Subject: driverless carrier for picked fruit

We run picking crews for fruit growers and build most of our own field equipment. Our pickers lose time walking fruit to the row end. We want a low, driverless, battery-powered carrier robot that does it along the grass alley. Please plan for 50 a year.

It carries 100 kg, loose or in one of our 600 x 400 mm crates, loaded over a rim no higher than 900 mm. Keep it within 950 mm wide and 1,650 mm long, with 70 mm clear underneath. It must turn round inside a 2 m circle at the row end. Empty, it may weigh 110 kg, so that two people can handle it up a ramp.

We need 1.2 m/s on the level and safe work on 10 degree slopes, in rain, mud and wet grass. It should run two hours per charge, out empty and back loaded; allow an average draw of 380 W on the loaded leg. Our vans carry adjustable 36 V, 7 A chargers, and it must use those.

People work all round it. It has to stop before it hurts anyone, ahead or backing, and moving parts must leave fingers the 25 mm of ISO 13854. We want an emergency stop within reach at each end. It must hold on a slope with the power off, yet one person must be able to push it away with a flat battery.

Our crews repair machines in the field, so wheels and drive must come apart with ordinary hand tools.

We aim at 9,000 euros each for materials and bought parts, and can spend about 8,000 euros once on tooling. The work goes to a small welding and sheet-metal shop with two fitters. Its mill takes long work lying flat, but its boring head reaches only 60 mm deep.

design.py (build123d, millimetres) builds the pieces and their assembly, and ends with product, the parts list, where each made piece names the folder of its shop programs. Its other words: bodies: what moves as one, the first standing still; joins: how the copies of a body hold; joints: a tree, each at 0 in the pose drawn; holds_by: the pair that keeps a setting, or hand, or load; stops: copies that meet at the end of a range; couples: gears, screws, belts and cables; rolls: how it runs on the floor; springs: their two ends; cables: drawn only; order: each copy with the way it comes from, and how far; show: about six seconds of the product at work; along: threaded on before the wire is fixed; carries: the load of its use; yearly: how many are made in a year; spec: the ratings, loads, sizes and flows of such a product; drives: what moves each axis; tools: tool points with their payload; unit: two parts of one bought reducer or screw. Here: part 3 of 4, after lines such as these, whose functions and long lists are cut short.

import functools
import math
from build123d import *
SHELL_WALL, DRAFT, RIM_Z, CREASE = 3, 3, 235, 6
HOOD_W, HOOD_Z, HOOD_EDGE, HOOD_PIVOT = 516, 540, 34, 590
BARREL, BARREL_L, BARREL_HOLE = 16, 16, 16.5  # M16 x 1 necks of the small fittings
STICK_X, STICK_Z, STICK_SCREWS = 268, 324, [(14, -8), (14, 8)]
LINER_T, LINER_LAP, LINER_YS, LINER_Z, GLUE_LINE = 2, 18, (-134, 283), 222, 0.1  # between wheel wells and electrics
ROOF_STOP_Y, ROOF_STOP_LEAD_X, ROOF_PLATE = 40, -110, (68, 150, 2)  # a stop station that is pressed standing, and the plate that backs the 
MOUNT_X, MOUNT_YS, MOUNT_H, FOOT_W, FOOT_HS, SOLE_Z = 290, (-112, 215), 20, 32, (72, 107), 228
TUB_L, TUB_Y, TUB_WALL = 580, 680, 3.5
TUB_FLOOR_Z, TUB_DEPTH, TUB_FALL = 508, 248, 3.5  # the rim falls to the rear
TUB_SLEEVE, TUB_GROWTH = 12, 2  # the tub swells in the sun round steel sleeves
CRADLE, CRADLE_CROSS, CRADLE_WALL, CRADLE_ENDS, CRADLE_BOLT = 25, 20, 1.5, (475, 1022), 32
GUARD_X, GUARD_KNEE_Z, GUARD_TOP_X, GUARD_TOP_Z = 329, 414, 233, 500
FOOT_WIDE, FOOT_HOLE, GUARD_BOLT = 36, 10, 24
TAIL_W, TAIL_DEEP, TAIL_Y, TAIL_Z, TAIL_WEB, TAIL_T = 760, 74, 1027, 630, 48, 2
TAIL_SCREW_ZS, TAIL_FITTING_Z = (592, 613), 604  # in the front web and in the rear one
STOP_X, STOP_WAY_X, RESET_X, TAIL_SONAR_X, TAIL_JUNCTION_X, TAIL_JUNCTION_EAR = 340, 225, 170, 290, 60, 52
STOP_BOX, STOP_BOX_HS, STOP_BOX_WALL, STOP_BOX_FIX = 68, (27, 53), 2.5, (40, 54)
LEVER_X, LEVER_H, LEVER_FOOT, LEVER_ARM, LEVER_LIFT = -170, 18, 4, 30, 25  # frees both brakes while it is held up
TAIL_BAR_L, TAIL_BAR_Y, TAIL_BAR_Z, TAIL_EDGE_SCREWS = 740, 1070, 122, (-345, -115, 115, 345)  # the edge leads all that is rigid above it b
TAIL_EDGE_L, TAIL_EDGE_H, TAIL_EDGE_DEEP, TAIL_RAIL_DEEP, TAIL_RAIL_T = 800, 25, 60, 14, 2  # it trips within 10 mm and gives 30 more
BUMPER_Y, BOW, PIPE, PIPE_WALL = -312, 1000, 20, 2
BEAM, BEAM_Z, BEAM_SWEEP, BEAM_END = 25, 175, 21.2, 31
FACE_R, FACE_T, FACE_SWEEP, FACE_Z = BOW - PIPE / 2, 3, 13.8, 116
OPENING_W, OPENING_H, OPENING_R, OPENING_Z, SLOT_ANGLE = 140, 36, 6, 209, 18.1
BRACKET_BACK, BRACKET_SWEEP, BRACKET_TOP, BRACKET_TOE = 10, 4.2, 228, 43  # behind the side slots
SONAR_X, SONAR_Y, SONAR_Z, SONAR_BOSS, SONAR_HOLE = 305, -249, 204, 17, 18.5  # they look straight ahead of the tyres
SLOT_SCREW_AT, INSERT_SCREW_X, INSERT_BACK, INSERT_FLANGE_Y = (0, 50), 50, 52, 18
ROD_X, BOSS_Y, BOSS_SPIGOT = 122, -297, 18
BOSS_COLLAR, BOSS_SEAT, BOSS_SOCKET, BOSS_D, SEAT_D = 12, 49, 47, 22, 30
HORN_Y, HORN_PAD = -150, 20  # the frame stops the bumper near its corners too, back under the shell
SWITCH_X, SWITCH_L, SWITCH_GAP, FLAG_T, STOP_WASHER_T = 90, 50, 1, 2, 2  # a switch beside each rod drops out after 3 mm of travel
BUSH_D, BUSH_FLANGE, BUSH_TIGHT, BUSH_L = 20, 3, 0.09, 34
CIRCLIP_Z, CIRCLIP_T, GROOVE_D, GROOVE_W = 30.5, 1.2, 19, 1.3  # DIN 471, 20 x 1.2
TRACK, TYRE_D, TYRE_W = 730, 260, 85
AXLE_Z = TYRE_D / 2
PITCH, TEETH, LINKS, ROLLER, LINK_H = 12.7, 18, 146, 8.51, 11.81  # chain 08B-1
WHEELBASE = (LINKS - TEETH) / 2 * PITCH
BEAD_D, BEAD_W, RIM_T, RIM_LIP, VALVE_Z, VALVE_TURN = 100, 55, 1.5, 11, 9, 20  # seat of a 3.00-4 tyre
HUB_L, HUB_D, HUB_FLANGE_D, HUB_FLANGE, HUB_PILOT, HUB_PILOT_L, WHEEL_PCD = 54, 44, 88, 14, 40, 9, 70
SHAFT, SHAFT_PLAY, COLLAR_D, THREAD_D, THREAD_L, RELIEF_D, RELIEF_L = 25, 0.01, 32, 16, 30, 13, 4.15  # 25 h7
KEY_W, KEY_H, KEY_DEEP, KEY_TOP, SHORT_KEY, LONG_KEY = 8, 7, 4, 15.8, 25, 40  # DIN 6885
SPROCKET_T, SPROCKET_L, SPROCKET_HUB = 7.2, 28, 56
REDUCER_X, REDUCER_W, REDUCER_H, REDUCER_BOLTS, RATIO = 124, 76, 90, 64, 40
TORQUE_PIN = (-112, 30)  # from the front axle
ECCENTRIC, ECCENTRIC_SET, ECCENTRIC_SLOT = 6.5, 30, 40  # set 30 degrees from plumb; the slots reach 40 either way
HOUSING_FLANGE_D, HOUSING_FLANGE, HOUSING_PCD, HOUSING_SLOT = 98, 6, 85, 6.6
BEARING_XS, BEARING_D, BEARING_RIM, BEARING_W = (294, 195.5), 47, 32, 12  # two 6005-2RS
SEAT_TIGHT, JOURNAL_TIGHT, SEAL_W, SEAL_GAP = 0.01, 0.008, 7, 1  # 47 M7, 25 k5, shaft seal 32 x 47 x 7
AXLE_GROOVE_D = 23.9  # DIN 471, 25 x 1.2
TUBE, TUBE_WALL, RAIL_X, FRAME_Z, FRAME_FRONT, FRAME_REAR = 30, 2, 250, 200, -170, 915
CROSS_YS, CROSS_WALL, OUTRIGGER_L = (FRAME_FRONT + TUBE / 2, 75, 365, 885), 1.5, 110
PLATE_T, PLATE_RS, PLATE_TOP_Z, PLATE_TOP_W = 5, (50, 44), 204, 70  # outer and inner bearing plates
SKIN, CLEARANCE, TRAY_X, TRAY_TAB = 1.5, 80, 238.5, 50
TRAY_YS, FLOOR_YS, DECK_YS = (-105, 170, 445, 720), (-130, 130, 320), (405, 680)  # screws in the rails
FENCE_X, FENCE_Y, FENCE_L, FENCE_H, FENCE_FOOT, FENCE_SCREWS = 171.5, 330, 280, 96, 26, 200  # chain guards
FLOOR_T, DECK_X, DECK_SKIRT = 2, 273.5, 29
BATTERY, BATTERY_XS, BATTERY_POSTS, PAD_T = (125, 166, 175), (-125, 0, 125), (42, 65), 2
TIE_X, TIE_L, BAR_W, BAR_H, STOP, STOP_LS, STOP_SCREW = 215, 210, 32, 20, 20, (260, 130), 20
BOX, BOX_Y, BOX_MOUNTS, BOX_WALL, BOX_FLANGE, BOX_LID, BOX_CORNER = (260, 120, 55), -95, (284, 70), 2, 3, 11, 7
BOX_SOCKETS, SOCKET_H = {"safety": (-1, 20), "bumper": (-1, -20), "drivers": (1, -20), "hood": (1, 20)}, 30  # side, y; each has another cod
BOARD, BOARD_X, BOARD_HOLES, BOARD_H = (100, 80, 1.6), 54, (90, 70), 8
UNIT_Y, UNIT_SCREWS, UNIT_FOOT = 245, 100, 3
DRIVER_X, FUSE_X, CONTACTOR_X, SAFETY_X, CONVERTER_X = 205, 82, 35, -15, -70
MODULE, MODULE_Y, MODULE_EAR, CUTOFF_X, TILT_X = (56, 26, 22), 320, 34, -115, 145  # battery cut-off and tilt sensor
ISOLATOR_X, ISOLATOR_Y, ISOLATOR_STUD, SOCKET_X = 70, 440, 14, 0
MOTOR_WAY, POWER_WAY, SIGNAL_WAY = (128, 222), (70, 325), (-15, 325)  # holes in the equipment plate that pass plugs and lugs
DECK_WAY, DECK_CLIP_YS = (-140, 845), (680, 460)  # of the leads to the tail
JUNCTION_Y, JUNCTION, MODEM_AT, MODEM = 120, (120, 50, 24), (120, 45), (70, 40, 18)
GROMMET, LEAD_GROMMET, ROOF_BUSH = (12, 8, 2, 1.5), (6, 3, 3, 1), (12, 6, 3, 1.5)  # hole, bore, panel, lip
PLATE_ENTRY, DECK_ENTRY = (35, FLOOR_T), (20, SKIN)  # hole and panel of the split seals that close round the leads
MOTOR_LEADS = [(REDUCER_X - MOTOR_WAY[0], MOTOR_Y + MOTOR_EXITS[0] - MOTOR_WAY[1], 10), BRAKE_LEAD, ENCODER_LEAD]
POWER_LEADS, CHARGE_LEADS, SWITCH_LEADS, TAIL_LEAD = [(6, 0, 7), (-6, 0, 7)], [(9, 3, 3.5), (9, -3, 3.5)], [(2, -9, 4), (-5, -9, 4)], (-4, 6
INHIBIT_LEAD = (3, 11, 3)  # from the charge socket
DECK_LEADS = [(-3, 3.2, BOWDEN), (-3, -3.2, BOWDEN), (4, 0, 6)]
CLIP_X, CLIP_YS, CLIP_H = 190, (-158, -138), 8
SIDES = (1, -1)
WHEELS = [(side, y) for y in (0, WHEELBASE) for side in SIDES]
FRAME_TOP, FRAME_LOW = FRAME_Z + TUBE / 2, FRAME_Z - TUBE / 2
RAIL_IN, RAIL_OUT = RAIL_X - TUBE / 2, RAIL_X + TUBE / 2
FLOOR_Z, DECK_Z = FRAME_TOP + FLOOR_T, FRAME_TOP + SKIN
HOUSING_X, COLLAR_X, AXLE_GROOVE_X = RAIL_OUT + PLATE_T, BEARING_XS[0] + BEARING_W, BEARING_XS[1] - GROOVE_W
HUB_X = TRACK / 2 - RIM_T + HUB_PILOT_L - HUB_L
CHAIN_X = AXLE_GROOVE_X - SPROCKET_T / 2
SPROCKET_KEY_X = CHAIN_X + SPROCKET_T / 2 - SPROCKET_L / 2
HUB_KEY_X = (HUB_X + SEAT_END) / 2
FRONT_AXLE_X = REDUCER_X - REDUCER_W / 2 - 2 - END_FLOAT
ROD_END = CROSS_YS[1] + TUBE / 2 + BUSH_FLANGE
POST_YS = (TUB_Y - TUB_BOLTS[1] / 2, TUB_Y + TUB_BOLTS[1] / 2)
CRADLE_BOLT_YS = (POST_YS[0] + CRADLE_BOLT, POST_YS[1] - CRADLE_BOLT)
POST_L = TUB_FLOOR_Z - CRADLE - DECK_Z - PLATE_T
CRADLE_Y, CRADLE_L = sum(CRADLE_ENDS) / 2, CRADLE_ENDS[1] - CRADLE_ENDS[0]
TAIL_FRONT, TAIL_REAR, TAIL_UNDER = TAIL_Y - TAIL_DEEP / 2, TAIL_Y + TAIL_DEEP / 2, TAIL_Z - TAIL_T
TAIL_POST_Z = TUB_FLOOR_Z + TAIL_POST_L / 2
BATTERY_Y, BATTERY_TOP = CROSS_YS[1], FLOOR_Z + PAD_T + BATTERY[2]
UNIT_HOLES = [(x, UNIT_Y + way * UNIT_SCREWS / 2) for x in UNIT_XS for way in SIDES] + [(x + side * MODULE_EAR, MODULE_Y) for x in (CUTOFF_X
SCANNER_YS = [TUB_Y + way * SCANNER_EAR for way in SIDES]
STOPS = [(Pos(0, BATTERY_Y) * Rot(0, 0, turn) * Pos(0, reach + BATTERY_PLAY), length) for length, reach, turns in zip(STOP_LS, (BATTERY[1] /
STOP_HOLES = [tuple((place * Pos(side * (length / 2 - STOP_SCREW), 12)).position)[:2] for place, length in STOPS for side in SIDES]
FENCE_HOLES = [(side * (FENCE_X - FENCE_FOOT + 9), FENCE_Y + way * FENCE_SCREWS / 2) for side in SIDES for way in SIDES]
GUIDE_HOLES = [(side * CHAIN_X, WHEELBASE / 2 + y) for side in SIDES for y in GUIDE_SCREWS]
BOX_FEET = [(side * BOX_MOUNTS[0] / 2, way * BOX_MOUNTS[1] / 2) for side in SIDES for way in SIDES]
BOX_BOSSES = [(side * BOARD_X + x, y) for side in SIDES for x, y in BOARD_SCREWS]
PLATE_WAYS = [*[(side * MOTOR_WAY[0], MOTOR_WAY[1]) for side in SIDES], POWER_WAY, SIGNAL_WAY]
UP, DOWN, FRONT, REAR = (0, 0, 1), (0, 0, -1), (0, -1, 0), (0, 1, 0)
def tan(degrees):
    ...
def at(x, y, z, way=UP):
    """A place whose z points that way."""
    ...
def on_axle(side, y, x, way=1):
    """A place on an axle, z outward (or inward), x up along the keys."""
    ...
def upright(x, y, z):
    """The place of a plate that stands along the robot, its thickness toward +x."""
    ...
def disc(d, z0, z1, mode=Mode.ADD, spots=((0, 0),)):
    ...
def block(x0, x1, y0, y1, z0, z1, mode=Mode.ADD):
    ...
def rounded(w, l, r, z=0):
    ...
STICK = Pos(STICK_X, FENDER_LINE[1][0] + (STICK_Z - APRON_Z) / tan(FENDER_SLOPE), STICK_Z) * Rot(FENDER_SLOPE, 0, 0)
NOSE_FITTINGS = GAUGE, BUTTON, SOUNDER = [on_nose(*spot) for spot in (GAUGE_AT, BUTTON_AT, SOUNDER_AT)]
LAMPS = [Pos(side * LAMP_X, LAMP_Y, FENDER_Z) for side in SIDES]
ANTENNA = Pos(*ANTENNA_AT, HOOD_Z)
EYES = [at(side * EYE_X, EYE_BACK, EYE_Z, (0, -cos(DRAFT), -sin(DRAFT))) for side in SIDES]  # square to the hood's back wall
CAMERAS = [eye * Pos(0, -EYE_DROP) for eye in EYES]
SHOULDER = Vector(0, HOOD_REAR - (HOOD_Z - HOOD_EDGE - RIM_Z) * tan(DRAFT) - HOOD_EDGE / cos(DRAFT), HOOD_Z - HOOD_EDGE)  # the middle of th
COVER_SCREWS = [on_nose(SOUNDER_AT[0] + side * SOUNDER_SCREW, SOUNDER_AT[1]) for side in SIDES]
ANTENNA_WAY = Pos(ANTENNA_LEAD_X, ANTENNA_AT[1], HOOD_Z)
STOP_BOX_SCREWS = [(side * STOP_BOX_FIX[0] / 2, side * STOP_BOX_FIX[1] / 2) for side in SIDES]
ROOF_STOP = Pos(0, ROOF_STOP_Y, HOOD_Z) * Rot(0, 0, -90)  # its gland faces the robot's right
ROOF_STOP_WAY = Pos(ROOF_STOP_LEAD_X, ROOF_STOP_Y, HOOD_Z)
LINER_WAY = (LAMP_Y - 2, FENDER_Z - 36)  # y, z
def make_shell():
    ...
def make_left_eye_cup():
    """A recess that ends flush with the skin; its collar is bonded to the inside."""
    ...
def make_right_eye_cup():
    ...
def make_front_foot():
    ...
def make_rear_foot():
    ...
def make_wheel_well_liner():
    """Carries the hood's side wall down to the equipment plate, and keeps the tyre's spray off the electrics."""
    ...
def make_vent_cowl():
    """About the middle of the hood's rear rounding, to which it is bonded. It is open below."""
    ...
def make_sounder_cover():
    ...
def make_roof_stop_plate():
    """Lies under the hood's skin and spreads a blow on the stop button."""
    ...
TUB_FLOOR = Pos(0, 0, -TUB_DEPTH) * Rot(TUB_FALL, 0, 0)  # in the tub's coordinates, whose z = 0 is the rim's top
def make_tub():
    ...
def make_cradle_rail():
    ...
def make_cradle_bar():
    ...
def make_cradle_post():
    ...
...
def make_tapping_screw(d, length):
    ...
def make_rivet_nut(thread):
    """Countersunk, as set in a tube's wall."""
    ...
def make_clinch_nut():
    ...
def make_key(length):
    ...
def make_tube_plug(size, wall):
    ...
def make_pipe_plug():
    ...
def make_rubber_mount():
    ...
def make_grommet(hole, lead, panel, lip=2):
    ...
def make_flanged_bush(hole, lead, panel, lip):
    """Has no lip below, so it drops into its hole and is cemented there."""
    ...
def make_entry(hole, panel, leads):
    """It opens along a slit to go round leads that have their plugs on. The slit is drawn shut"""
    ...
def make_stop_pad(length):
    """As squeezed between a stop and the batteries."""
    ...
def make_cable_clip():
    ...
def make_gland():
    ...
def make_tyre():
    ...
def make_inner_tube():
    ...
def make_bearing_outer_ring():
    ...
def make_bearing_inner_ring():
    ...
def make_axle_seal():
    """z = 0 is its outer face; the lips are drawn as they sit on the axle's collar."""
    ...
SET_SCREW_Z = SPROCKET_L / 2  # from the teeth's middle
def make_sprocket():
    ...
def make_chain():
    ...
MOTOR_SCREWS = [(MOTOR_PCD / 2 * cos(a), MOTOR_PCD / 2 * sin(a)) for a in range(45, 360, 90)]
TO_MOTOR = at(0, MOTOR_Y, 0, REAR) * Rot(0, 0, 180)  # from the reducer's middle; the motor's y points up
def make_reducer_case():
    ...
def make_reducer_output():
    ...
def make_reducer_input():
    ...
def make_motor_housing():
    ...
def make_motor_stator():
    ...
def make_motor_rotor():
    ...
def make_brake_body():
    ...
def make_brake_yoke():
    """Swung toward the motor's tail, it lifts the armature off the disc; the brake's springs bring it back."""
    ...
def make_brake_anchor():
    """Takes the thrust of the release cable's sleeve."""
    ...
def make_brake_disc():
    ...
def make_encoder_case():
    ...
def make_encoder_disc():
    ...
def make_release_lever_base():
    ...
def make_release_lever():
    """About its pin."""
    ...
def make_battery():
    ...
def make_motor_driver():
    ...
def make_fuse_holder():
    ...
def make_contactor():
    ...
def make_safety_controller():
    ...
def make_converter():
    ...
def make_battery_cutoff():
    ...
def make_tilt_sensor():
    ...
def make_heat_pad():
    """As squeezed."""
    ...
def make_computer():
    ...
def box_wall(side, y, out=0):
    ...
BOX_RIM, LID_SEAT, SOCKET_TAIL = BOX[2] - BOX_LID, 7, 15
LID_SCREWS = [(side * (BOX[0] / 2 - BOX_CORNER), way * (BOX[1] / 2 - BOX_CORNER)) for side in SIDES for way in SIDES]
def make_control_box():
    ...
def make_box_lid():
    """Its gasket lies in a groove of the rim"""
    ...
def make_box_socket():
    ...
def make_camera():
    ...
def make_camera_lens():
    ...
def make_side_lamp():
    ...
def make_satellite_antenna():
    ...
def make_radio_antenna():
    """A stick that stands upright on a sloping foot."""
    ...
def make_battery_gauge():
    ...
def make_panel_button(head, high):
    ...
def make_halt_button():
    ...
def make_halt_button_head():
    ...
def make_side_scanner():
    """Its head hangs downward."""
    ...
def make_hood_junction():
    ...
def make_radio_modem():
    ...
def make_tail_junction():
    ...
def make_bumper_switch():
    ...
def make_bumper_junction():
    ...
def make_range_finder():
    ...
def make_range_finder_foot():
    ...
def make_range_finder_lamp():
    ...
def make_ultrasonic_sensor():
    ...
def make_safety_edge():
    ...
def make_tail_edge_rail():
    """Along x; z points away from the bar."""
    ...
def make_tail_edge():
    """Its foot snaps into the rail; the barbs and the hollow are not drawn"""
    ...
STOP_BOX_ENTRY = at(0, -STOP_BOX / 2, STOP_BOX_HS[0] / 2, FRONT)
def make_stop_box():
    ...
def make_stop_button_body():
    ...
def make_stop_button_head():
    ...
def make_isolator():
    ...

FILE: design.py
def make_isolator_key():
    with BuildPart() as key:
        disc(11.8, 4, 24)
        block(-1.5, 1.5, -8, 8, 5.1, 8.1)
        extrude(rounded(12, 50, 5, 22), 18)
    return key.part


# ================================================================ where the pieces go
BUMPER = Pos(0, BUMPER_Y, 0)
ALONG_Y, STANDING = Rot(0, 0, 90), Rot(0, -90, 0)
ROD_XS = [side * ROD_X for side in SIDES]
RAIL_XS = [side * RAIL_X for side in SIDES]
BARRELS = [at(side * HOUSING_X, HOUSING_YS[y], HOUSING_Z, (side, 0, 0)) for side, y in WHEELS]
HOUSINGS = [place * Rot(0, 0, side * (-ECCENTRIC_SET if y else ECCENTRIC_SET)) for place, (side, y) in zip(BARRELS, WHEELS)]
BEARINGS = [on_axle(side, y, x) for side, y in WHEELS for x in BEARING_XS]
WHEEL_MIDDLES = [on_axle(side, y, TRACK / 2) for side, y in WHEELS]
KEY_SEAT = Pos(SHAFT / 2 - KEY_DEEP, 0, 0) * Rot(0, 90, 0)
REDUCERS = [Pos(side * REDUCER_X, 0, AXLE_Z) * Rot(0, 90 - 90 * side, 0) for side in SIDES]
MOTORS = [Pos(side * REDUCER_X, 0, AXLE_Z) * TO_MOTOR for side in SIDES]
RELEASES = [place * Rot(0, 0, 90 - 90 * side) for side, place in zip(SIDES, MOTORS)]  # both yokes point inward
ARM_X = REDUCER_X - REDUCER_W / 2
PIN_Y, PIN_Z = TORQUE_PIN[0], AXLE_Z + TORQUE_PIN[1]
MOUNTS = [(side * MOUNT_X, y) for y in MOUNT_YS for side in SIDES]
INSERT = BUMPER * at(0, INSERT_BACK, OPENING_Z, FRONT)
SONARS = [at(side * SONAR_X, SONAR_Y, SONAR_Z, FRONT) for side in SIDES]
TAIL_SONARS = [at(side * TAIL_SONAR_X, TAIL_REAR, TAIL_FITTING_Z, REAR) for side in SIDES]
SWITCH_FACE = ROD_END + STOP_WASHER_T - SWITCH_GAP
BUMPER_JUNCTION = BUMPER * at(0, INSERT_FLANGE_Y, BEAM_Z, REAR) * Rot(0, 0, 180)
TUB = Pos(0, TUB_Y, TUB_FLOOR_Z) * TUB_FLOOR.inverse()

IN_BOX = Pos(0, BOX_Y, FLOOR_Z)
BOARD_Z, CRADLE_UNDER = FLOOR_Z + BOARD_H, TUB_FLOOR_Z - CRADLE
SCANNER_NUTS = [at(x, y, CRADLE_UNDER, DOWN) for x in RAIL_XS for y in SCANNER_YS]
SOCKETS = {name: IN_BOX * box_wall(*spot) for name, spot in BOX_SOCKETS.items()}
OVER = Rot(180, 0, 0)
RAIL_NUTS = [(x, y, FRAME_TOP, UP) for ys in (FLOOR_YS, DECK_YS) for x in RAIL_XS for y in ys] + [(x, y, FRAME_LOW, DOWN) for x in RAIL_XS for y in TRAY_YS]
GUARD_NUTS = [Pos(side * (GUARD_X + way * GUARD_BOLT), CROSS_YS[2], FRAME_TOP) for side in SIDES for way in SIDES]
BUSHES = [at(x, y, FRAME_Z, way) for y, way in ((FRAME_FRONT, REAR), (ROD_END - BUSH_FLANGE, FRONT)) for x in ROD_XS]
DOUBLERS = [at(side * ROD_X, BOSS_Y + BOSS_COLLAR, FRAME_Z, FRONT) * Rot(0, 0, 90 - 90 * side) for side in SIDES]
LINERS = [Pos(side * (HOOD_W / 2 - SHELL_WALL - GLUE_LINE + RIM_Z * tan(DRAFT)), 0) * Rot(0, -side * DRAFT, 0) * upright(-LINER_T * (side > 0), 0, 0) for side in SIDES]
LINER_GROMMETS = [liner * Pos(*LINER_WAY, LINER_T) for liner in LINERS]
ON_TAIL = Pos(0, TAIL_Y, TAIL_Z)
STOP_STATIONS = [*[ON_TAIL * place for place in STOP_SPOTS], ROOF_STOP]
STOP_GLANDS = [place * STOP_BOX_ENTRY for place in STOP_STATIONS]
RESET, TAIL_RAIL = at(RESET_X, TAIL_REAR, TAIL_FITTING_Z, REAR), at(0, TAIL_BAR_Y + CRADLE / 2, TAIL_BAR_Z, REAR)
TAIL_NUTS = [at(x, TAIL_FRONT + TAIL_T, z, FRONT) for x in RAIL_XS for z in TAIL_SCREW_ZS]
M16_NECKS = [*[place * Pos(0, 0, -SHELL_WALL - 0.08) for place in NOSE_FITTINGS], *[place * Pos(0, 0, -SHELL_WALL) for place in (*LAMPS, ANTENNA, *CAMERAS)],
             Pos(SOCKET_X, ISOLATOR_Y, FRAME_TOP), RESET * Pos(0, 0, -TAIL_T)]


def plate_at(side, x, y, z, t=PLATE_T):
    """An upright plate whose inner face lies x from the middle."""
    return upright(x if side > 0 else -x - t, y, z)


def copies(name, numbers):
    return [f"{name}-{k}" for k in (range(1, numbers + 1) if isinstance(numbers, int) else numbers)]


if __name__ == "__main__":
    side_rail, cross_member, outrigger, bearing_plate = make_side_rail(), make_cross_member(), make_outrigger(), make_bearing_plate()
    rim_half, inner_rim_half, tyre, inner_tube, hub, sprocket = make_rim_half(), make_inner_rim_half(), make_tyre(), make_inner_tube(), make_wheel_hub(), make_sprocket()
    housing, outer_ring, inner_ring, box_socket = make_axle_housing(), make_bearing_outer_ring(), make_bearing_inner_ring(), make_box_socket()
    chain, long_key, short_key = make_chain(), make_key(LONG_KEY), make_key(SHORT_KEY)
    bolt_m6, bolt_m8, tail_screw, tail_nut = make_flange_bolt(6, 16), make_flange_bolt(8, 25), make_button_screw(4, 12), make_lock_nut(4, 7, 5)
    cap_m3, cap_m6, cap_m8, tapping_screw = make_cap_screw(3, 6), make_cap_screw(6, 20), make_cap_screw(8, 16), make_tapping_screw(4.2, 16)
    button_m4, button_m6 = make_button_screw(4, 8), make_button_screw(6, 16)
    rivet_nut, big_rivet_nut, clinch_nut, mount = make_rivet_nut(6), make_rivet_nut(8), make_clinch_nut(), make_rubber_mount()
    wide_plug, small_plug, neck_nut = make_tube_plug(TUBE, TUBE_WALL), make_tube_plug(CRADLE, CRADLE_WALL), make_nut(BARREL, 19, 4)
    assembly = Compound(children=[
        *[Pos(x, RAIL_Y, FRAME_Z) * ALONG_Y * side_rail for x in RAIL_XS],  # Side rail
        Pos(0, CROSS_YS[0], FRAME_Z) * make_front_member(),  # Front member-1
        Pos(0, CROSS_YS[1], FRAME_Z) * make_battery_member(),  # Battery member-1
        *[Pos(0, y, FRAME_Z) * cross_member for y in CROSS_YS[2:]],  # Cross member
        *[Pos(side * OUTRIGGER_X, CROSS_YS[2], FRAME_Z) * Rot(0, 0, 90 - 90 * side) * outrigger for side in SIDES],  # Outrigger
        *[plate_at(side, RAIL_OUT, HOUSING_YS[y], HOUSING_Z) * bearing_plate for side, y in WHEELS],  # Bearing plate
        *[plate_at(side, RAIL_IN - PLATE_T, HOUSING_YS[y], HOUSING_Z) * make_inner_bearing_plate() for side, y in WHEELS],  # Inner bearing plate
        *[plate_at(side, ARM_X, PIN_Y, PIN_Z) * make_torque_lug() for side in SIDES],  # Torque lug
        *[plate_at(side, RAIL_OUT, HORN_Y, BEAM_Z) * make_bumper_horn() for side in SIDES],  # Bumper horn
        *[plate_at(side, RAIL_OUT, FRAME_REAR, FRAME_LOW) * make_tail_hanger() for side in SIDES],  # Tail hanger
        Pos(0, TAIL_BAR_Y, TAIL_BAR_Z) * make_tail_bar(),  # Tail bar-1
        *[at(side * TAIL_BAR_L / 2, TAIL_BAR_Y, TAIL_BAR_Z, (side, 0, 0)) * small_plug for side in SIDES],  # Tail plug
        TAIL_RAIL * make_tail_edge_rail(),  # Tail edge rail-1
        TAIL_RAIL * make_tail_edge(),  # Tail edge-1
        *[TAIL_RAIL * Pos(x, 0, TAIL_RAIL_T) * tapping_screw for x in TAIL_EDGE_SCREWS],  # Edge screw
        *[Pos(x, y, SOLE_Z - MOUNT_H - PLATE_T) * Rot(0, 0, 180 * (x < 0)) * make_mount_tab() for x, y in MOUNTS],  # Mount tab
        *[at(*spot) * rivet_nut for spot in RAIL_NUTS],  # Rivet nut
        *[Pos(side * TIE_X, BATTERY_Y, FRAME_TOP) * rivet_nut for side in SIDES],  # Rivet nut
        *[place * rivet_nut for place in TAIL_NUTS],  # Rivet nut
        *[Pos(x, y, FRAME_TOP) * big_rivet_nut for x in RAIL_XS for y in CRADLE_BOLT_YS],  # Large rivet nut
        *[Pos(x, y, TUB_FLOOR_Z) * big_rivet_nut for x in RAIL_XS for y in POST_YS],  # Large rivet nut
        *[place * big_rivet_nut for place in GUARD_NUTS],  # Large rivet nut
        *[at(x, y, FRAME_Z, way) * wide_plug for y, way in ((FRAME_FRONT, FRONT), (FRAME_REAR, REAR)) for x in RAIL_XS],  # Frame plug
        *[at(side * (RAIL_OUT + OUTRIGGER_L), CROSS_YS[2], FRAME_Z, (side, 0, 0)) * wide_plug for side in SIDES],  # Frame plug
        *[place * housing for place in HOUSINGS],  # Axle housing
        *[place * outer_ring for place in BEARINGS],  # Bearing outer ring
        *[place * inner_ring for place in BEARINGS],  # Bearing inner ring
        *[on_axle(side, y, COLLAR_X + SEAL_GAP + SEAL_W, -1) * make_axle_seal() for side, y in WHEELS],  # Axle seal
        *[on_axle(side, y, AXLE_GROOVE_X) * make_circlip(AXLE_GROOVE_D, 3, 4.4, 4.2) for side, y in WHEELS],  # Axle circlip
        *[place * Rot(0, 0, turn) * Pos(HOUSING_PCD / 2, 0, HOUSING_FLANGE) * bolt_m6 for place in BARRELS for turn in HOUSING_BOLT_TURNS],  # Housing bolt
        *[on_axle(side, y, COLLAR_X) * make_front_axle() for side, y in WHEELS[:2]],  # Front axle
        *[on_axle(side, y, COLLAR_X) * make_rear_axle() for side, y in WHEELS[2:]],  # Rear axle
        *[on_axle(side, y, HUB_KEY_X) * KEY_SEAT * long_key for side, y in WHEELS],  # Long key
        *[on_axle(side, y, REDUCER_X) * KEY_SEAT * long_key for side, y in WHEELS[:2]],  # Long key
        *[on_axle(side, y, SPROCKET_KEY_X) * KEY_SEAT * short_key for side, y in WHEELS],  # Short key
        *[on_axle(side, y, CHAIN_X, -1) * sprocket for side, y in WHEELS],  # Sprocket
        *[at(side * (CHAIN_X - SET_SCREW_Z), y, AXLE_Z + SHAFT / 2 - KEY_DEEP + KEY_H + 12) * make_set_screw() for side, y in WHEELS],  # Set screw
        *[upright(side * CHAIN_X, 0, AXLE_Z) * chain for side in SIDES],  # Chain
        *[on_axle(side, y, HUB_X) * hub for side, y in WHEELS],  # Wheel hub
        *[place * rim_half for place in WHEEL_MIDDLES],  # Rim half
        *[place * OVER * inner_rim_half for place in WHEEL_MIDDLES],  # Inner rim half
        *[place * Pos(x, y, RIM_T) * make_button_screw(6, 12) for place in WHEEL_MIDDLES for x, y in RIM_SCREWS],  # Rim screw
        *[place * at(x, y, -RIM_T, DOWN) * make_lock_nut(6, 10, 7) for place in WHEEL_MIDDLES for x, y in RIM_SCREWS],  # Rim nut
        *[place * tyre for place in WHEEL_MIDDLES],  # Tyre
        *[place * Rot(0, 0, VALVE_TURN) * inner_tube for place in WHEEL_MIDDLES],  # Inner tube
        *[place * Pos(x, y, RIM_T) * make_flange_bolt(8, 16) for place in WHEEL_MIDDLES for x, y in WHEEL_SCREWS],  # Wheel screw
        *[on_axle(side, y, HUB_X + HUB_L) * make_wheel_nut() for side, y in WHEELS],  # Wheel nut
        *[place * make_reducer_case() for place in REDUCERS],  # Reducer case
        *[on_axle(side, 0, REDUCER_X) * make_reducer_output() for side in SIDES],  # Reducer output
        *[place * make_reducer_input() for place in MOTORS],  # Reducer input
        *[place * make_motor_housing() for place in MOTORS],  # Motor housing
        *[place * make_motor_stator() for place in MOTORS],  # Motor stator
        *[place * make_motor_rotor() for place in MOTORS],  # Motor rotor
        *[place * make_brake_body() for place in MOTORS],  # Brake body
        *[place * make_brake_disc() for place in MOTORS],  # Brake disc
        *[place * make_brake_yoke() for place in RELEASES],  # Brake yoke
        *[place * make_brake_anchor() for place in RELEASES],  # Brake anchor
        *[place * make_encoder_case() for place in MOTORS],  # Encoder case
        *[place * make_encoder_disc() for place in MOTORS],  # Encoder disc
        *[place * Pos(x, y, 8) * cap_m6 for place in MOTORS for x, y in MOTOR_SCREWS],  # Motor screw
        *[plate_at(side, ARM_X - PLATE_T, 0, AXLE_Z) * make_torque_arm() for side in SIDES],  # Torque arm
        *[at(side * (ARM_X - PLATE_T), y, AXLE_Z + z, (-side, 0, 0)) * cap_m8 for side in SIDES for y, z in REDUCER_SCREWS],  # Arm screw
        *[at(side * (ARM_X - PLATE_T), PIN_Y, PIN_Z, (-side, 0, 0)) * bolt_m8 for side in SIDES],  # Torque bolt
        *[at(side * (ARM_X + PLATE_T), PIN_Y, PIN_Z, (side, 0, 0)) * make_flange_nut(8) for side in SIDES],  # Torque nut
        *[on_axle(side, 0, FRONT_AXLE_X, -1) * make_ring(8.4, 30, 0, 1.5) for side in SIDES],  # Axle washer
        *[on_axle(side, 0, FRONT_AXLE_X - 1.5, -1) * cap_m8 for side in SIDES],  # Axle screw
        BUMPER * make_bumper_beam(),  # Bumper beam-1
        BUMPER * make_bumper_hoop(),  # Bumper hoop-1
        BUMPER * make_bumper_plate(),  # Bumper plate-1
        BUMPER * make_low_rail(),  # Low rail-1
        *[place * make_boss_doubler() for place in DOUBLERS],  # Boss doubler
        *[at(x, BOSS_Y, FRAME_Z, REAR) * make_rod_boss() for x in ROD_XS],  # Rod boss
        *[BUMPER * beam_end(side) * make_tube_plug(BEAM, PIPE_WALL) for side in SIDES],  # Beam plug
        *[BUMPER * Plane(low_rail_path() @ end, z_dir=low_rail_path() % end * (2 * end - 1)).location * make_pipe_plug() for end in (0, 1)],  # Pipe plug
        BUMPER * at(0, BOW - FACE_R - BEAM, BEAM_Z, REAR) * make_ring(4, 6, 0, BEAM + FACE_T),  # Lead sleeve-1
        BUMPER * make_safety_edge(),  # Safety edge-1
        BUMPER * make_left_sensor_bracket(),  # Left sensor bracket-1
        BUMPER * make_right_sensor_bracket(),  # Right sensor bracket-1
        *[BUMPER * place * OVER * make_rivet_nut(4) for place in SLOT_SCREWS],  # Small rivet nut
        *[place * make_rivet_nut(4) for place in SCANNER_NUTS],  # Small rivet nut
        *[BUMPER * place * Pos(0, 0, -BRACKET_BACK - FACE_T) * OVER * make_button_screw(4, 25) for place in SLOT_SCREWS],  # Bracket screw
        *[BUMPER_JUNCTION * Pos(side * INSERT_SCREW_X, 0, 3) * tapping_screw for side in SIDES],  # Tapping screw
        *[place * make_ultrasonic_sensor() for place in SONARS + TAIL_SONARS],  # Ultrasonic sensor
        *[place * Pos(0, 0, -wall) * OVER * make_nut(18, 24, 4) for places, wall in ((SONARS, SONAR_BOSS), (TAIL_SONARS, TAIL_T)) for place in places],  # Sensor nut
        INSERT * make_sensor_insert(),  # Sensor insert-1
        INSERT * Pos(0, 0, 4) * make_range_finder(),  # Range finder-1
        INSERT * Pos(0, 0, 4) * make_range_finder_foot(),  # Range finder foot-1
        INSERT * Pos(0, 0, 4) * make_range_finder_lamp(),  # Range finder lamp-1
        *[INSERT * Pos(side * 45, 0) * OVER * make_cap_screw(3, 10) for side in SIDES],  # Finder screw
        BUMPER_JUNCTION * make_bumper_junction(),  # Bumper junction-1
        *[at(x, BOSS_Y + BOSS_SOCKET, FRAME_Z, REAR) * make_guide_rod() for x in ROD_XS],  # Guide rod
        *[at(x, BOSS_Y, FRAME_Z, FRONT) * make_button_screw(8, 60) for x in ROD_XS],  # Bumper screw
        *[at(x, BOSS_Y + BOSS_SEAT, FRAME_Z, REAR) * make_bumper_spring() for x in ROD_XS],  # Bumper spring
        *[place * make_guide_bush() for place in BUSHES],  # Guide bush
        *[place * Pos(0, 0, CIRCLIP_Z) * Rot(0, 0, 90) * make_circlip(GROOVE_D, 2.6, 4, 3.6) for place in BUSHES],  # Circlip
        *[at(x, ROD_END, FRAME_Z, REAR) * make_ring(8.4, 24, 0, STOP_WASHER_T) for x in ROD_XS],  # Stop washer
        *[at(side * ROD_X, ROD_END + STOP_WASHER_T, FRAME_Z, REAR) * Rot(0, 0, 90 - 90 * side) * make_switch_flag() for side in SIDES],  # Switch flag
        *[at(x, ROD_END + STOP_WASHER_T + FLAG_T, FRAME_Z, REAR) * make_cap_screw(8, 20) for x in ROD_XS],  # Stop screw
        *[at(side * SWITCH_X, SWITCH_FACE, FRAME_Z, REAR) * make_bumper_switch() for side in SIDES],  # Bumper switch
        *[at(side * SWITCH_X, CROSS_YS[1] + way * TUBE / 2, FRAME_Z, (0, way, 0)) * make_nut(12, 17, 4) for way in SIDES for side in SIDES],  # Bumper switch nut
        Pos(0, 0, CLEARANCE) * make_belly_tray(),  # Belly tray-1
        *[Pos(side * CHAIN_X, WHEELBASE / 2, CLEARANCE + SKIN) * ALONG_Y * make_chain_guide() for side in SIDES],  # Chain guide
        *[at(x, y, CLEARANCE, DOWN) * make_tapping_screw(2.9, 6.5) for x, y in GUIDE_HOLES],  # Guide screw
        *[Pos(side * FENCE_X, FENCE_Y, CLEARANCE + SKIN) * Rot(0, 0, 90 - 90 * side) * make_chain_guard() for side in SIDES],  # Chain guard
        *[Pos(x, y, CLEARANCE + 2 * SKIN) * clinch_nut for x, y in FENCE_HOLES],  # Clinch nut
        *[at(x, y, FRAME_TOP, DOWN) * clinch_nut for x, y in UNIT_HOLES + STOP_HOLES],  # Clinch nut
        *[at(x, y, CLEARANCE, DOWN) * button_m4 for x, y in FENCE_HOLES],  # Small screw
        *[Pos(x, y, FLOOR_Z + UNIT_FOOT) * button_m4 for x, y in UNIT_HOLES],  # Small screw
        *[Pos(x, y, FLOOR_Z + STOP_WALL) * button_m4 for x, y in STOP_HOLES],  # Small screw
        *[Pos(x, y, FLOOR_Z) * button_m6 for x in RAIL_XS for y in FLOOR_YS],  # Panel screw
        *[Pos(x, y, DECK_Z) * button_m6 for x in RAIL_XS for y in DECK_YS],  # Panel screw
        *[at(x, y, FRAME_LOW - SKIN, DOWN) * button_m6 for x in RAIL_XS for y in TRAY_YS],  # Panel screw
        *[place * Pos(0, 0, TAIL_T) * button_m6 for place in TAIL_NUTS],  # Panel screw
        Pos(0, 0, FRAME_TOP) * make_equipment_plate(),  # Equipment plate-1
        *[place * make_grommet(*GROMMET) for place in LINER_GROMMETS],  # Grommet
        *[ON_TAIL * Pos(side * STOP_WAY_X, 0) * make_grommet(*GROMMET) for side in SIDES],  # Grommet
        *[place * make_entry(*PLATE_ENTRY, MOTOR_LEADS) for place in (Pos(*PLATE_WAYS[0], FLOOR_Z), Pos(*PLATE_WAYS[1], FRAME_TOP) * Rot(0, 180, 0))],  # Motor entry
        Pos(*POWER_WAY, FLOOR_Z) * make_entry(*PLATE_ENTRY, POWER_LEADS),  # Power entry-1
        Pos(*SIGNAL_WAY, FLOOR_Z) * make_entry(*PLATE_ENTRY, [*CHARGE_LEADS, *SWITCH_LEADS, TAIL_LEAD, INHIBIT_LEAD]),  # Signal entry-1
        Pos(*DECK_WAY, DECK_Z) * make_entry(*DECK_ENTRY, DECK_LEADS),  # Deck entry-1
        ANTENNA_WAY * make_grommet(*LEAD_GROMMET),  # Antenna grommet-1
        *[Pos(side * CLIP_X, y, FLOOR_Z) * make_cable_clip() for side in SIDES for y in CLIP_YS],  # Cable clip
        *[at(DECK_WAY[0], y, FRAME_TOP, DOWN) * make_cable_clip() for y in DECK_CLIP_YS],  # Cable clip
        *[Pos(side * DRIVER_X, UNIT_Y, FLOOR_Z) * make_motor_driver() for side in SIDES],  # Motor driver
        Pos(FUSE_X, UNIT_Y, FLOOR_Z) * make_fuse_holder(),  # Fuse holder-1
        Pos(CONTACTOR_X, UNIT_Y, FLOOR_Z) * make_contactor(),  # Contactor-1
        Pos(SAFETY_X, UNIT_Y, FLOOR_Z) * make_safety_controller(),  # Safety controller-1
        Pos(CONVERTER_X, UNIT_Y, FLOOR_Z) * make_converter(),  # Converter-1
        Pos(CUTOFF_X, MODULE_Y, FLOOR_Z) * make_battery_cutoff(),  # Battery cutoff-1
        Pos(TILT_X, MODULE_Y, FLOOR_Z) * make_tilt_sensor(),  # Tilt sensor-1
        *[Pos(0, 0, FLOOR_Z) * place * make_long_battery_stop() for place, _ in STOPS[:2]],  # Long battery stop
        *[Pos(0, 0, FLOOR_Z) * place * make_short_battery_stop() for place, _ in STOPS[2:]],  # Short battery stop
        *[Pos(0, 0, FLOOR_Z) * place * make_stop_pad(length) for place, length in STOPS[:2]],  # Long stop pad
        *[Pos(0, 0, FLOOR_Z) * place * make_stop_pad(length) for place, length in STOPS[2:]],  # Short stop pad
        Pos(0, BATTERY_Y, FLOOR_Z) * make_battery_pad(),  # Battery pad-1
        *[Pos(x, BATTERY_Y, FLOOR_Z + PAD_T) * make_battery() for x in BATTERY_XS],  # Battery
        Pos(0, BATTERY_Y, BATTERY_TOP) * make_clamp_pad(),  # Clamp pad-1
        Pos(0, BATTERY_Y, BATTERY_TOP + PAD_T) * make_battery_clamp(),  # Battery clamp-1
        *[Pos(side * TIE_X, BATTERY_Y, FRAME_TOP - 16 + TIE_L) * make_tie_rod() for side in SIDES],  # Tie rod
        *[Pos(side * TIE_X, BATTERY_Y, BATTERY_TOP + PAD_T + FLOOR_T) * make_flange_nut(6) for side in SIDES],  # Tie nut
        *[at(x, y, SOLE_Z, DOWN) * mount for x, y in MOUNTS],  # Rubber mount
        *[at(x, BOX_Y + y, FRAME_TOP, DOWN) * make_flange_nut(6) for x, y in BOX_FEET],  # Flange nut
        IN_BOX * make_control_box(),  # Control box-1
        *[IN_BOX * Pos(x, y, BOX_FLANGE) * button_m6 for x, y in BOX_FEET],  # Box screw
        SOCKETS["safety"] * box_socket,  # Safety socket-1
        SOCKETS["bumper"] * box_socket,  # Bumper socket-1
        SOCKETS["drivers"] * box_socket,  # Driver socket-1
        SOCKETS["hood"] * box_socket,  # Hood socket-1
        *[place * Pos(0, 0, -BOX_WALL) * OVER * make_nut(16, 19, 3) for place in SOCKETS.values()],  # Socket nut
        Pos(-BOARD_X, BOX_Y, BOARD_Z) * make_control_board(),  # Control board-1
        IN_BOX * Pos(BOARD_X, 0, BOX_WALL) * make_heat_pad(),  # Heat pad-1
        Pos(BOARD_X, BOX_Y, BOARD_Z) * make_computer(),  # Computer-1
        *[IN_BOX * Pos(x, y, BOARD_H + BOARD[2]) * cap_m3 for x, y in BOX_BOSSES],  # Board screw
        IN_BOX * make_box_lid(),  # Box lid-1
        *[IN_BOX * Pos(x, y, BOX_RIM + LID_SEAT) * make_button_screw(4, 16) for x, y in LID_SCREWS],  # Lid screw

        Pos(0, 0, FRAME_TOP) * make_rear_deck(),  # Rear deck-1
        Pos(ISOLATOR_X, ISOLATOR_Y, FRAME_TOP) * make_isolator(),  # Isolator-1
        Pos(ISOLATOR_X, ISOLATOR_Y, FRAME_TOP) * make_isolator_key(),  # Isolator key-1
        Pos(ISOLATOR_X, ISOLATOR_Y, DECK_Z) * make_nut(22, 27, 6),  # Switch nut-1
        Pos(SOCKET_X, ISOLATOR_Y, DECK_Z) * make_panel_button(22, 10),  # Charge socket-1
        make_shell(),  # Shell-1
        Pos(SHOULDER) * make_vent_cowl(),  # Vent cowl-1
        EYES[0] * make_left_eye_cup(),  # Left eye cup-1
        EYES[1] * make_right_eye_cup(),  # Right eye cup-1
        *[place * make_wheel_well_liner() for place in LINERS],  # Wheel well liner
        *[Pos(x, y, SOLE_Z) * make_front_foot() for x, y in MOUNTS[:2]],  # Front foot
        *[Pos(x, y, SOLE_Z) * make_rear_foot() for x, y in MOUNTS[2:]],  # Rear foot
        *[at(x, y, SOLE_Z, DOWN) * make_ring(6, 7, -12, 0) for x, y in MOUNTS],  # Brass insert
        *[at(x, y, SOLE_Z - MOUNT_H - PLATE_T, DOWN) * make_flange_bolt(6, 12) for x, y in MOUNTS],  # Shell bolt
        *[place * make_camera() for place in CAMERAS],  # Camera
        *[place * make_camera_lens() for place in CAMERAS],  # Camera lens
        *[place * make_side_lamp() for place in LAMPS],  # Side lamp
        ANTENNA * make_satellite_antenna(),  # Satellite antenna-1
        STICK * make_radio_antenna(),  # Radio antenna-1
        *[STICK * Pos(x, y, 2.5) * make_button_screw(3, 12) for x, y in STICK_SCREWS],  # Antenna screw
        *[STICK * at(x, y, -SHELL_WALL, DOWN) * make_lock_nut(3, 5.5, 4) for x, y in STICK_SCREWS],  # Antenna nut
        GAUGE * make_battery_gauge(),  # Battery gauge-1
        BUTTON * make_halt_button(),  # Halt button-1
        BUTTON * make_halt_button_head(),  # Halt button head-1
        SOUNDER * make_panel_button(24, 4),  # Sounder-1
        SOUNDER * make_sounder_cover(),  # Sounder cover-1
        *[place * Pos(0, 0, -SHELL_WALL) * OVER * make_tapping_screw(2.9, 9.5) for place in COVER_SCREWS],  # Cover screw
        *[place * OVER * neck_nut for place in M16_NECKS],  # Neck nut
        at(0, JUNCTION_Y, HOOD_Z - SHELL_WALL, DOWN) * make_hood_junction(),  # Hood junction-1
        at(*MODEM_AT, HOOD_Z - SHELL_WALL, DOWN) * make_radio_modem(),  # Radio modem-1
        Pos(0, CROSS_YS[2], 0) * make_guard_bar(),  # Guard bar-1
        *[Pos(side * GUARD_X, CROSS_YS[2], FRAME_TOP) * make_guard_foot() for side in SIDES],  # Guard foot
        *[Pos(0, 0, PLATE_T) * place * bolt_m8 for place in GUARD_NUTS],  # Guard bolt
        *[Pos(x, CRADLE_Y, TUB_FLOOR_Z - CRADLE / 2) * ALONG_Y * make_cradle_rail() for x in RAIL_XS],  # Cradle rail
        *[Pos(0, y, TUB_FLOOR_Z - CRADLE_CROSS / 2) * make_cradle_bar() for y in (POST_YS[0], TUB_Y, POST_YS[1])],  # Cradle bar
        *[Pos(x, y, DECK_Z + PLATE_T + POST_L / 2) * STANDING * make_cradle_post() for x in RAIL_XS for y in POST_YS],  # Cradle post
        *[Pos(x, y, DECK_Z) * Rot(0, 0, 180 * (y > TUB_Y)) * make_cradle_foot() for x in RAIL_XS for y in POST_YS],  # Cradle foot
        *[at(x, CRADLE_Y + way * CRADLE_L / 2, TUB_FLOOR_Z - CRADLE / 2, (0, way, 0)) * small_plug for way in SIDES for x in RAIL_XS],  # Cradle plug
        *[Pos(x, y, DECK_Z + PLATE_T) * bolt_m8 for x in RAIL_XS for y in CRADLE_BOLT_YS],  # Cradle bolt
        *[at(x, TUB_Y, CRADLE_UNDER, DOWN) * make_side_scanner() for x in RAIL_XS],  # Side scanner
        *[place * Pos(0, 0, UNIT_FOOT) * make_button_screw(4, 16) for place in SCANNER_NUTS],  # Scanner screw
        *[Pos(x, TAIL_FRONT + TAIL_T + CRADLE / 2, TAIL_POST_Z) * STANDING * make_tail_post() for x in RAIL_XS],  # Tail post
        ON_TAIL * Pos(0, 0, -TAIL_T) * make_tail_panel(),  # Tail panel-1
        *[place * make_stop_box() for place in STOP_STATIONS],  # Stop box
        *[place * make_stop_button_body() for place in STOP_STATIONS],  # Stop button body
        *[place * make_stop_button_head() for place in STOP_STATIONS],  # Stop button head
        *[ON_TAIL * Pos(x, y, STOP_BOX_WALL) * tail_screw for x, y in STOP_FIXINGS],  # Stop box screw
        *[ON_TAIL * at(x, y, -TAIL_T, DOWN) * tail_nut for x, y in STOP_FIXINGS],  # Stop box nut
        *[ROOF_STOP * at(x, y, -SHELL_WALL - ROOF_PLATE[2], DOWN) * tail_nut for x, y in STOP_BOX_SCREWS],  # Stop box nut
        *[ROOF_STOP * Pos(x, y, STOP_BOX_WALL) * make_button_screw(4, 16) for x, y in STOP_BOX_SCREWS],  # Roof stop screw
        ROOF_STOP * Pos(0, 0, -SHELL_WALL - ROOF_PLATE[2]) * make_roof_stop_plate(),  # Roof stop plate-1
        ROOF_STOP_WAY * make_flanged_bush(*ROOF_BUSH),  # Roof bush-1
        *[place * make_gland() for place in STOP_GLANDS],  # Stop gland
        RESET * make_panel_button(19, 2.5),  # Reset button-1
        ON_TAIL * at(TAIL_JUNCTION_X, 0, -TAIL_T, DOWN) * make_tail_junction(),  # Tail junction-1
        ON_TAIL * Pos(LEVER_X, 0) * make_release_lever_base(),  # Release lever base-1
        ON_TAIL * Pos(LEVER_X, 0, LEVER_H) * make_release_lever(),  # Release lever-1
        *[ON_TAIL * Pos(x, y, z) * tail_screw for spots, z in ((JUNCTION_FIXINGS, 0), (LEVER_FIXINGS, LEVER_FOOT)) for x, y in spots],  # Tail screw
        *[ON_TAIL * at(x, y, z - TAIL_T, DOWN) * tail_nut for spots, z in ((JUNCTION_FIXINGS, -3), (LEVER_FIXINGS, 0)) for x, y in spots],  # Tail nut
        *[Pos(x, y, TUB_FLOOR_Z) * make_ring(8.4, TUB_SLEEVE, 0, TUB_WALL) for x in RAIL_XS for y in POST_YS],  # Tub sleeve
        TUB * make_tub(),  # Tub-1
        *[Pos(x, y, TUB_FLOOR_Z + TUB_WALL) * make_ring(8.4, 30, 0, 1.5) for x in RAIL_XS for y in POST_YS],  # Tub washer
        *[Pos(x, y, TUB_FLOOR_Z + TUB_WALL + 1.5) * make_button_screw(8, 25) for x in RAIL_XS for y in POST_YS],  # Tub screw
    ])


# ================================================================ the product
RED, RED_PAINT, BLACK_PAINT, WHITE = "#e01e37 plastic", "#e01e37 paint", "#202024 paint", "#f4f2e6 plastic"
STEEL, SHEET, SECTION, BAR, STRONG_BAR = "mild steel S235", "aluminium 5052-H32", "aluminium 6063-T6", "aluminium 6061-T6", "aluminium 7075-T6"


def made(name, material, finish):
    return {name: {"folder": name.lower().replace(" ", "_"), "material": material, "finish": finish}}


def bought(name, what, material=None, finish=None, grams=None, *threads, **more):
    given = {"material": material, "finish": finish, "grams": grams, "threads": list(threads), **more}
    return {name: {"bought": what, **{key: value for key, value in given.items() if value}}}


def thread(male, d, pitch, start, end):
    start, end = [[0, 0, p] if isinstance(p, (int, float)) else list(p) for p in (start, end)]
    return {"male": male, "d": d, "pitch": pitch, "from": start, "to": end}


def flange_bolt(name, d, length, grams):
    pitch = {6: 1, 8: 1.25}[d]
    return bought(name, f"hex flange bolt M{d} x {length}, class 8.8, zinc plated, DIN 6921", "steel, class 8.8", "zinc steel", grams, thread(True, d, pitch, min(-2 * pitch, 30 - length), -length))


def flange_nut(name, d, grams):
    return bought(name, f"serrated flange nut M{d}, class 8, zinc plated, DIN 6923", "steel, class 8", "zinc steel", grams, thread(False, d, {6: 1, 8: 1.25}[d], 0, d))


def entry(name, sizes, leads, grams):
    return bought(name, f"split rubber grommet for a {sizes[0]} mm hole, {sizes[1]} mm panel, closing on {leads} leads", "rubber EPDM", "black rubber", grams, flexible=True)


def grommet(name, sizes, grams):
    hole, lead, panel = sizes[:3]
    return bought(name, f"rubber grommet for a {hole} mm hole, {hole} x {lead}, {panel} mm panel", "rubber", "black rubber", grams, flexible=True)


def fitting(name, what, finish, grams):
    return bought(name, what + SEALED, "PC", finish, grams, thread(True, BARREL, 1, 0, -BARREL_L))


def panel_socket(name, coding):
    return bought(name, f"M12 panel socket, {coding}, IP67, M16 x 1.5 neck", "nickel brass", "nickel", 21, thread(True, 16, 1.5, 0, -SOCKET_TAIL))


SEALED = ", IP67, O-ring under its flange"
MOTOR = "brushless servo motor 36 V 750 W, 4000 rpm, 1.8 N m, 3.6 N m peak, IP65, with 2 N m spring-applied brake 24 V, its hand release, and 1024-line encoder"
REDUCER = f"right-angle planetary reducer {RATIO}:1, hollow shaft 25, 90 N m, 150 N m peak, lip seals"
BOX_NAME = "flanged die-cast aluminium enclosure 260 x 120 x 55, IP66, lid with gasket, drilled and tapped by its supplier"
LEVER = "release lever for two Bowden cables, spring return, with its cables"
TAIL_EDGE = f"pressure-sensitive safety edge, EPDM, {TAIL_EDGE_H} x {TAIL_EDGE_DEEP} x {TAIL_EDGE_L}, on its aluminium rail, 30 mm of overtravel, IP67"
TYRE = "pneumatic tyre 3.00-4 with inner tube, lugged, 260 x 85, 150 kg"
CAMERA = "colour camera 5 V 1 W, 48 mm barrel, M16 neck"
FINDER = "solid-state laser range finder 24 V 4 W, 130 degree fan, 4 m, two self-testing field outputs, IP67"
STOP_BUTTON = "emergency stop station 68 x 68, 40 mm head, twist release, 2 NC, IP65"
HALT_BUTTON = "emergency stop button 16 mm, 20 mm head, latching, pull release, 2 NC, 24 V 3 A"
ISOLATOR = "battery isolator switch 48 V 100 A with key"
PIECES = {
    **made("Shell", "ASA", RED), **made("Left eye cup", "ASA", RED), **made("Right eye cup", "ASA", RED),
    **made("Front foot", "ASA", RED), **made("Rear foot", "ASA", RED), **made("Vent cowl", "ASA", RED), **made("Sounder cover", "ASA", WHITE), **made("Wheel well liner", "ABS", "black plastic"),
    **made("Tub", "HDPE", "#2c2836 plastic"), **made("Guard bar", STEEL, RED_PAINT), **made("Guard foot", STEEL, RED_PAINT),
    **{k: v for name in ("Cradle rail", "Cradle bar", "Cradle post", "Cradle foot", "Side rail", "Front member", "Battery member", "Cross member", "Outrigger",
                         "Bearing plate", "Inner bearing plate", "Torque lug", "Mount tab", "Bumper horn", "Tail hanger", "Tail bar", "Tail post") for k, v in made(name, STEEL, BLACK_PAINT).items()},
    **made("Axle housing", BAR, "anodised aluminium"), **made("Torque arm", SHEET, "aluminium"), **made("Switch flag", STEEL, "zinc steel"), **made("Tail panel", SHEET, BLACK_PAINT),
    **made("Bumper beam", SECTION, RED_PAINT), **made("Bumper hoop", SECTION, RED_PAINT), **made("Low rail", SECTION, RED_PAINT),
    **made("Bumper plate", SHEET, RED_PAINT), **made("Boss doubler", BAR, RED_PAINT), **made("Rod boss", BAR, RED_PAINT),
    **made("Left sensor bracket", "ASA", "black plastic"), **made("Right sensor bracket", "ASA", "black plastic"), **made("Sensor insert", "ASA", "black plastic"),
    **made("Guide rod", STRONG_BAR, "hard anodised aluminium"), **made("Guide bush", "acetal (POM)", "black plastic"),
    **made("Bumper spring", "stainless steel 304", "stainless steel"),
    **made("Belly tray", SHEET, BLACK_PAINT), **made("Rear deck", SHEET, RED_PAINT), **made("Chain guard", SHEET, "aluminium"),
    **made("Equipment plate", SHEET, "aluminium"), **made("Roof stop plate", SHEET, "aluminium"),
    **made("Long battery stop", SECTION, "aluminium"), **made("Short battery stop", SECTION, "aluminium"), **made("Battery clamp", SHEET, "aluminium"),
    **made("Battery pad", "rubber EPDM", "black rubber"), **made("Clamp pad", "rubber EPDM", "black rubber"),
    **made("Front axle", "steel C45", "zinc steel"), **made("Rear axle", "steel C45", "zinc steel"),
    **made("Wheel hub", BAR, "aluminium"), **made("Rim half", "steel DC01", "#b8babd paint"), **made("Inner rim half", "steel DC01", "#b8babd paint"),
    **made("Chain guide", "acetal (POM)", "black plastic"), **made("Control board", "FR4", "green"),
    **bought("Rivet nut", "blind rivet nut M6, countersunk, sheet 1.5-4, steel", "zinc steel", "zinc steel", 4, thread(False, 6, 1, -5, -14)),
    **bought("Large rivet nut", "blind rivet nut M8, countersunk, sheet 1.5-4, steel", "zinc steel", "zinc steel", 6, thread(False, 8, 1.25, -5, -17)),
    **bought("Small rivet nut", "blind rivet nut M4, countersunk, sheet 1.5-3.5, steel", "zinc steel", "zinc steel", 1.1, thread(False, 4, 0.7, -5, -10.5)),
    **bought("Circlip", "shaft circlip DIN 471 20 x 1.2, groove 19 x 1.3", "spring steel", "blackened spring steel", 1.3),
    **bought("Frame plug", "tube end plug for tube 30 x 30 x 1-2.5", "polyethylene", "black plastic", 5),
    **bought("Beam plug", "tube end plug for tube 25 x 25 x 2", "polyethylene", "black plastic", 4),
    **{k: v for name in ("Cradle plug", "Tail plug") for k, v in bought(name, "tube end plug for tube 25 x 25 x 1.5", "polyethylene", "black plastic", 4).items()},
    **bought("Pipe plug", "tube end plug for round tube 20 x 1-2", "polyethylene", RED, 2),
    **bought("Axle circlip", "shaft circlip DIN 471 25 x 1.2, groove 23.9 x 1.3", "spring steel", "blackened spring steel", 1.8),
    **bought("Axle seal", "rotary shaft seal 32 x 47 x 7, type AS, nbr", "rubber NBR", "black rubber", 15),
    **flange_bolt("Housing bolt", 6, 16, 7.5), **flange_bolt("Wheel screw", 8, 16, 14), **flange_bolt("Shell bolt", 6, 12, 7),
    **flange_bolt("Guard bolt", 8, 25, 19), **flange_nut("Flange nut", 6, 3), **flange_nut("Tie nut", 6, 3), **flange_bolt("Torque bolt", 8, 25, 19), **flange_nut("Torque nut", 8, 7), **flange_bolt("Cradle bolt", 8, 25, 19),
    **bought("Wheel nut", "flange locknut M16 with nylon ring, class 8, zinc plated, DIN 6926", "steel, class 8", "zinc steel", 50, thread(False, THREAD_D, 2, 0, 19.1)),
    **bought("Long key", f"parallel key DIN6885 A 8 x 7 x {LONG_KEY}, steel C45", "steel C45", "bright steel", 17),
    **bought("Short key", f"parallel key DIN6885 A 8 x 7 x {SHORT_KEY}, steel C45", "steel C45", "bright steel", 10),
    **bought("Sprocket", f"sprocket 08B-1, {TEETH} teeth, bore 25, keyway 8", "steel C45", "steel", 470, thread(False, 6, 1, (SPROCKET_HUB / 2 - 1, 0, SET_SCREW_Z), (KEY_TOP, 0, SET_SCREW_Z))),
    **bought("Chain", f"roller chain 08B-1, simplex, {LINKS} pitches", "steel", "steel", 1295),
    **bought("Tyre", TYRE, "rubber", "black rubber", 900), **bought("Inner tube", TYRE, "butyl rubber", "black rubber", 180, flexible=True),
    **bought("Reducer case", REDUCER, "aluminium", "#8d9298 paint", 1900, *[thread(False, 6, 1, *[(TO_MOTOR * Pos(x, y, z)).position for z in (0, -14)]) for x, y in MOTOR_SCREWS],
             *[thread(False, 8, 1.25, *[(side * (REDUCER_W / 2 - deep), y, z) for deep in (0, 14)]) for side in SIDES for y, z in REDUCER_SCREWS]),
    **bought("Reducer output", REDUCER, "steel", "bright steel", 700), **bought("Reducer input", REDUCER, "steel", "bright steel", 600),
    **bought("Motor housing", MOTOR, "aluminium", "black paint", 550), **bought("Motor stator", MOTOR, "electrical steel and copper", "copper", 1150),
    **bought("Motor rotor", MOTOR, "steel with magnets", "bright steel", 720), **bought("Brake body", MOTOR, "mild steel", "zinc steel", 600),
    **bought("Brake disc", MOTOR, "steel hub with linings", "black", 53), **bought("Encoder case", MOTOR, "PC", "black plastic", 50), **bought("Encoder disc", MOTOR, "aluminium", "aluminium", 6),
    **bought("Brake yoke", MOTOR, "mild steel", "zinc steel", 45), **bought("Brake anchor", MOTOR, "mild steel", "zinc steel", 40),
    **bought("Release lever base", LEVER, "aluminium", "black paint", 55), **bought("Release lever", LEVER, "aluminium", "yellow paint", 90),
    **bought("Tail edge rail", TAIL_EDGE, "aluminium", "aluminium", 210), **bought("Tail edge", TAIL_EDGE, "rubber EPDM", "black rubber", 380),
    **bought("Bumper switch", "inductive safety switch M12 x 1, 24 V 0.5 W, range 4 mm, two self-testing outputs, IP67", "nickel brass", "nickel", 25, thread(True, 12, 1, 0, -SWITCH_L)),
    **bought("Bumper switch nut", "thin panel nut M12 x 1", "nickel brass", "nickel", 4, thread(False, 12, 1, 0, 4)),
    **bought("Safety edge", "pressure-sensitive safety edge, EPDM, 22 x 13, self-adhesive, trips at 28 kPa", "rubber EPDM", "#3a3644 rubber", 190),
    **bought("Ultrasonic sensor", "ultrasonic sensor M18 x 1, 24 V 0.7 W, 2 m, IP67", "PBT", "black plastic", 25, thread(True, 18, 1, 0, -22)),
    **bought("Sensor nut", "thin nut M18 x 1, plastic", "PA6", "black plastic", 1, thread(False, 18, 1, 0, 4)),
    **bought("Range finder", FINDER, "PC", "black plastic", 150, *[thread(False, 3, 0.5, (x, 0, 0), (x, 0, 8)) for x in (-45, 45)]),
    **bought("Range finder foot", FINDER, "aluminium", "aluminium", 15), **bought("Range finder lamp", FINDER, "PC", "chrome", 1),
    **bought("Side scanner", "solid-state laser scanner 24 V 3 W, 180 degree field, 2 m, two self-testing field outputs, IP67", "PC", "black plastic", 100),
    **bought("Tilt sensor", "two-channel tilt sensor 24 V 0.5 W, gyro-compensated, switching at 5 and 12 degrees, IP67", "PBT", "yellow plastic", 45),
    **bought("Battery cutoff", "low-voltage disconnect for a 36 V lead pack, 10 A, opens at 35 V, closes at 38 V, 0.2 mA when open, sealed", "PBT", "black plastic", 50),
    **bought("Bumper junction", "sealed sensor junction block, 6 keyed sockets", "PA6", "black plastic", 60),
    **bought("Tail junction", "sealed sensor junction block, 9 keyed sockets", "PA6", "black plastic", 80),
    **bought("Radio modem", "radio modem 868 MHz, 5 V 1 W by USB, SMA socket, IP65, with adhesive pad", "ABS", "black plastic", 50),
    **bought("Hood junction", "sealed junction block and USB hub, 10 keyed sockets, with adhesive pad", "ABS", "black plastic", 90),
    **bought("Stop washer", "large washer ISO7093 M8, 24 x 2, zinc steel", "mild steel", "zinc steel", 6),
    **{k: v for name in ("Tub washer", "Axle washer") for k, v in bought(name, "penny washer M8, 30 x 1.5, zinc steel", "mild steel", "zinc steel", 8).items()},
    **bought("Tub sleeve", f"compression limiter M8, {TUB_SLEEVE} x 8.4 x {TUB_WALL}, zinc steel", "mild steel", "zinc steel", 1.6),
    **{k: v for name, length in zip(("Long stop pad", "Short stop pad"), STOP_LS) for k, v in bought(name, f"self-adhesive EPDM foam tape 15 x 4 x {length}", "foam", "black rubber", length / 130).items()},
    **bought("Cable clip", "self-adhesive cable clip for 6 mm cable", "PA6", "black plastic", 1), **bought("Lead sleeve", "nylon sleeve 6 x 4 x 28", "PA6", "white plastic", 0.5),
    **grommet("Grommet", GROMMET, 1), **entry("Motor entry", PLATE_ENTRY, 3, 7), **entry("Power entry", PLATE_ENTRY, 2, 7), **entry("Signal entry", PLATE_ENTRY, 6, 7), **entry("Deck entry", DECK_ENTRY, 3, 2),
    **bought("Antenna grommet", "sealing grommet for a 6 mm hole, 3 mm panel; its 2.4 mm bore grips a 3 mm lead", "rubber EPDM", "black rubber", 0.4, flexible=True),
    **bought("Roof bush", "flanged neoprene bush for a 12 mm hole, 3 mm panel; its 5 mm bore grips a 6 mm lead", "rubber", "black rubber", 0.7, flexible=True),
    **bought("Rubber mount", "rubber buffer mount 25 x 20 M6, stud 18 mm and tapped hole", "steel plates on natural rubber", "black", 28, thread(True, 6, 1, 0, -18), thread(False, 6, 1, MOUNT_H, MOUNT_H - 8)),
    **bought("Motor driver", "brushless motor driver 8-60 V 50 A, sealed IP65, CAN, Hall and encoder inputs, two-channel safe torque off, speed output", "aluminium", "#2a4f9a paint", 230),
    **bought("Fuse holder", "covered fuse block 58 V: a 60 A bolt-down fuse, a 10 A blade fuse behind it, a separate 5 A blade fuse", "PBT", "black plastic", 85),
    **bought("Contactor", "sealed DC contactor 48 V 100 A, coil 24 V 6 W, with mirror contact and switched precharge, studs under boots", "PBT", "grey plastic", 380),
    **bought("Safety controller", "safety controller 24 V 4 W, IP67, 15 keyed sockets, two-channel inputs, test pulse outputs and 2 A outputs, speed monitor, manual reset", "PBT", "yellow plastic", 275),
    **bought("Converter", "DC converter 36 V to 24 V 5 A, short-circuit proof, sealed", "aluminium", "aluminium", 200),
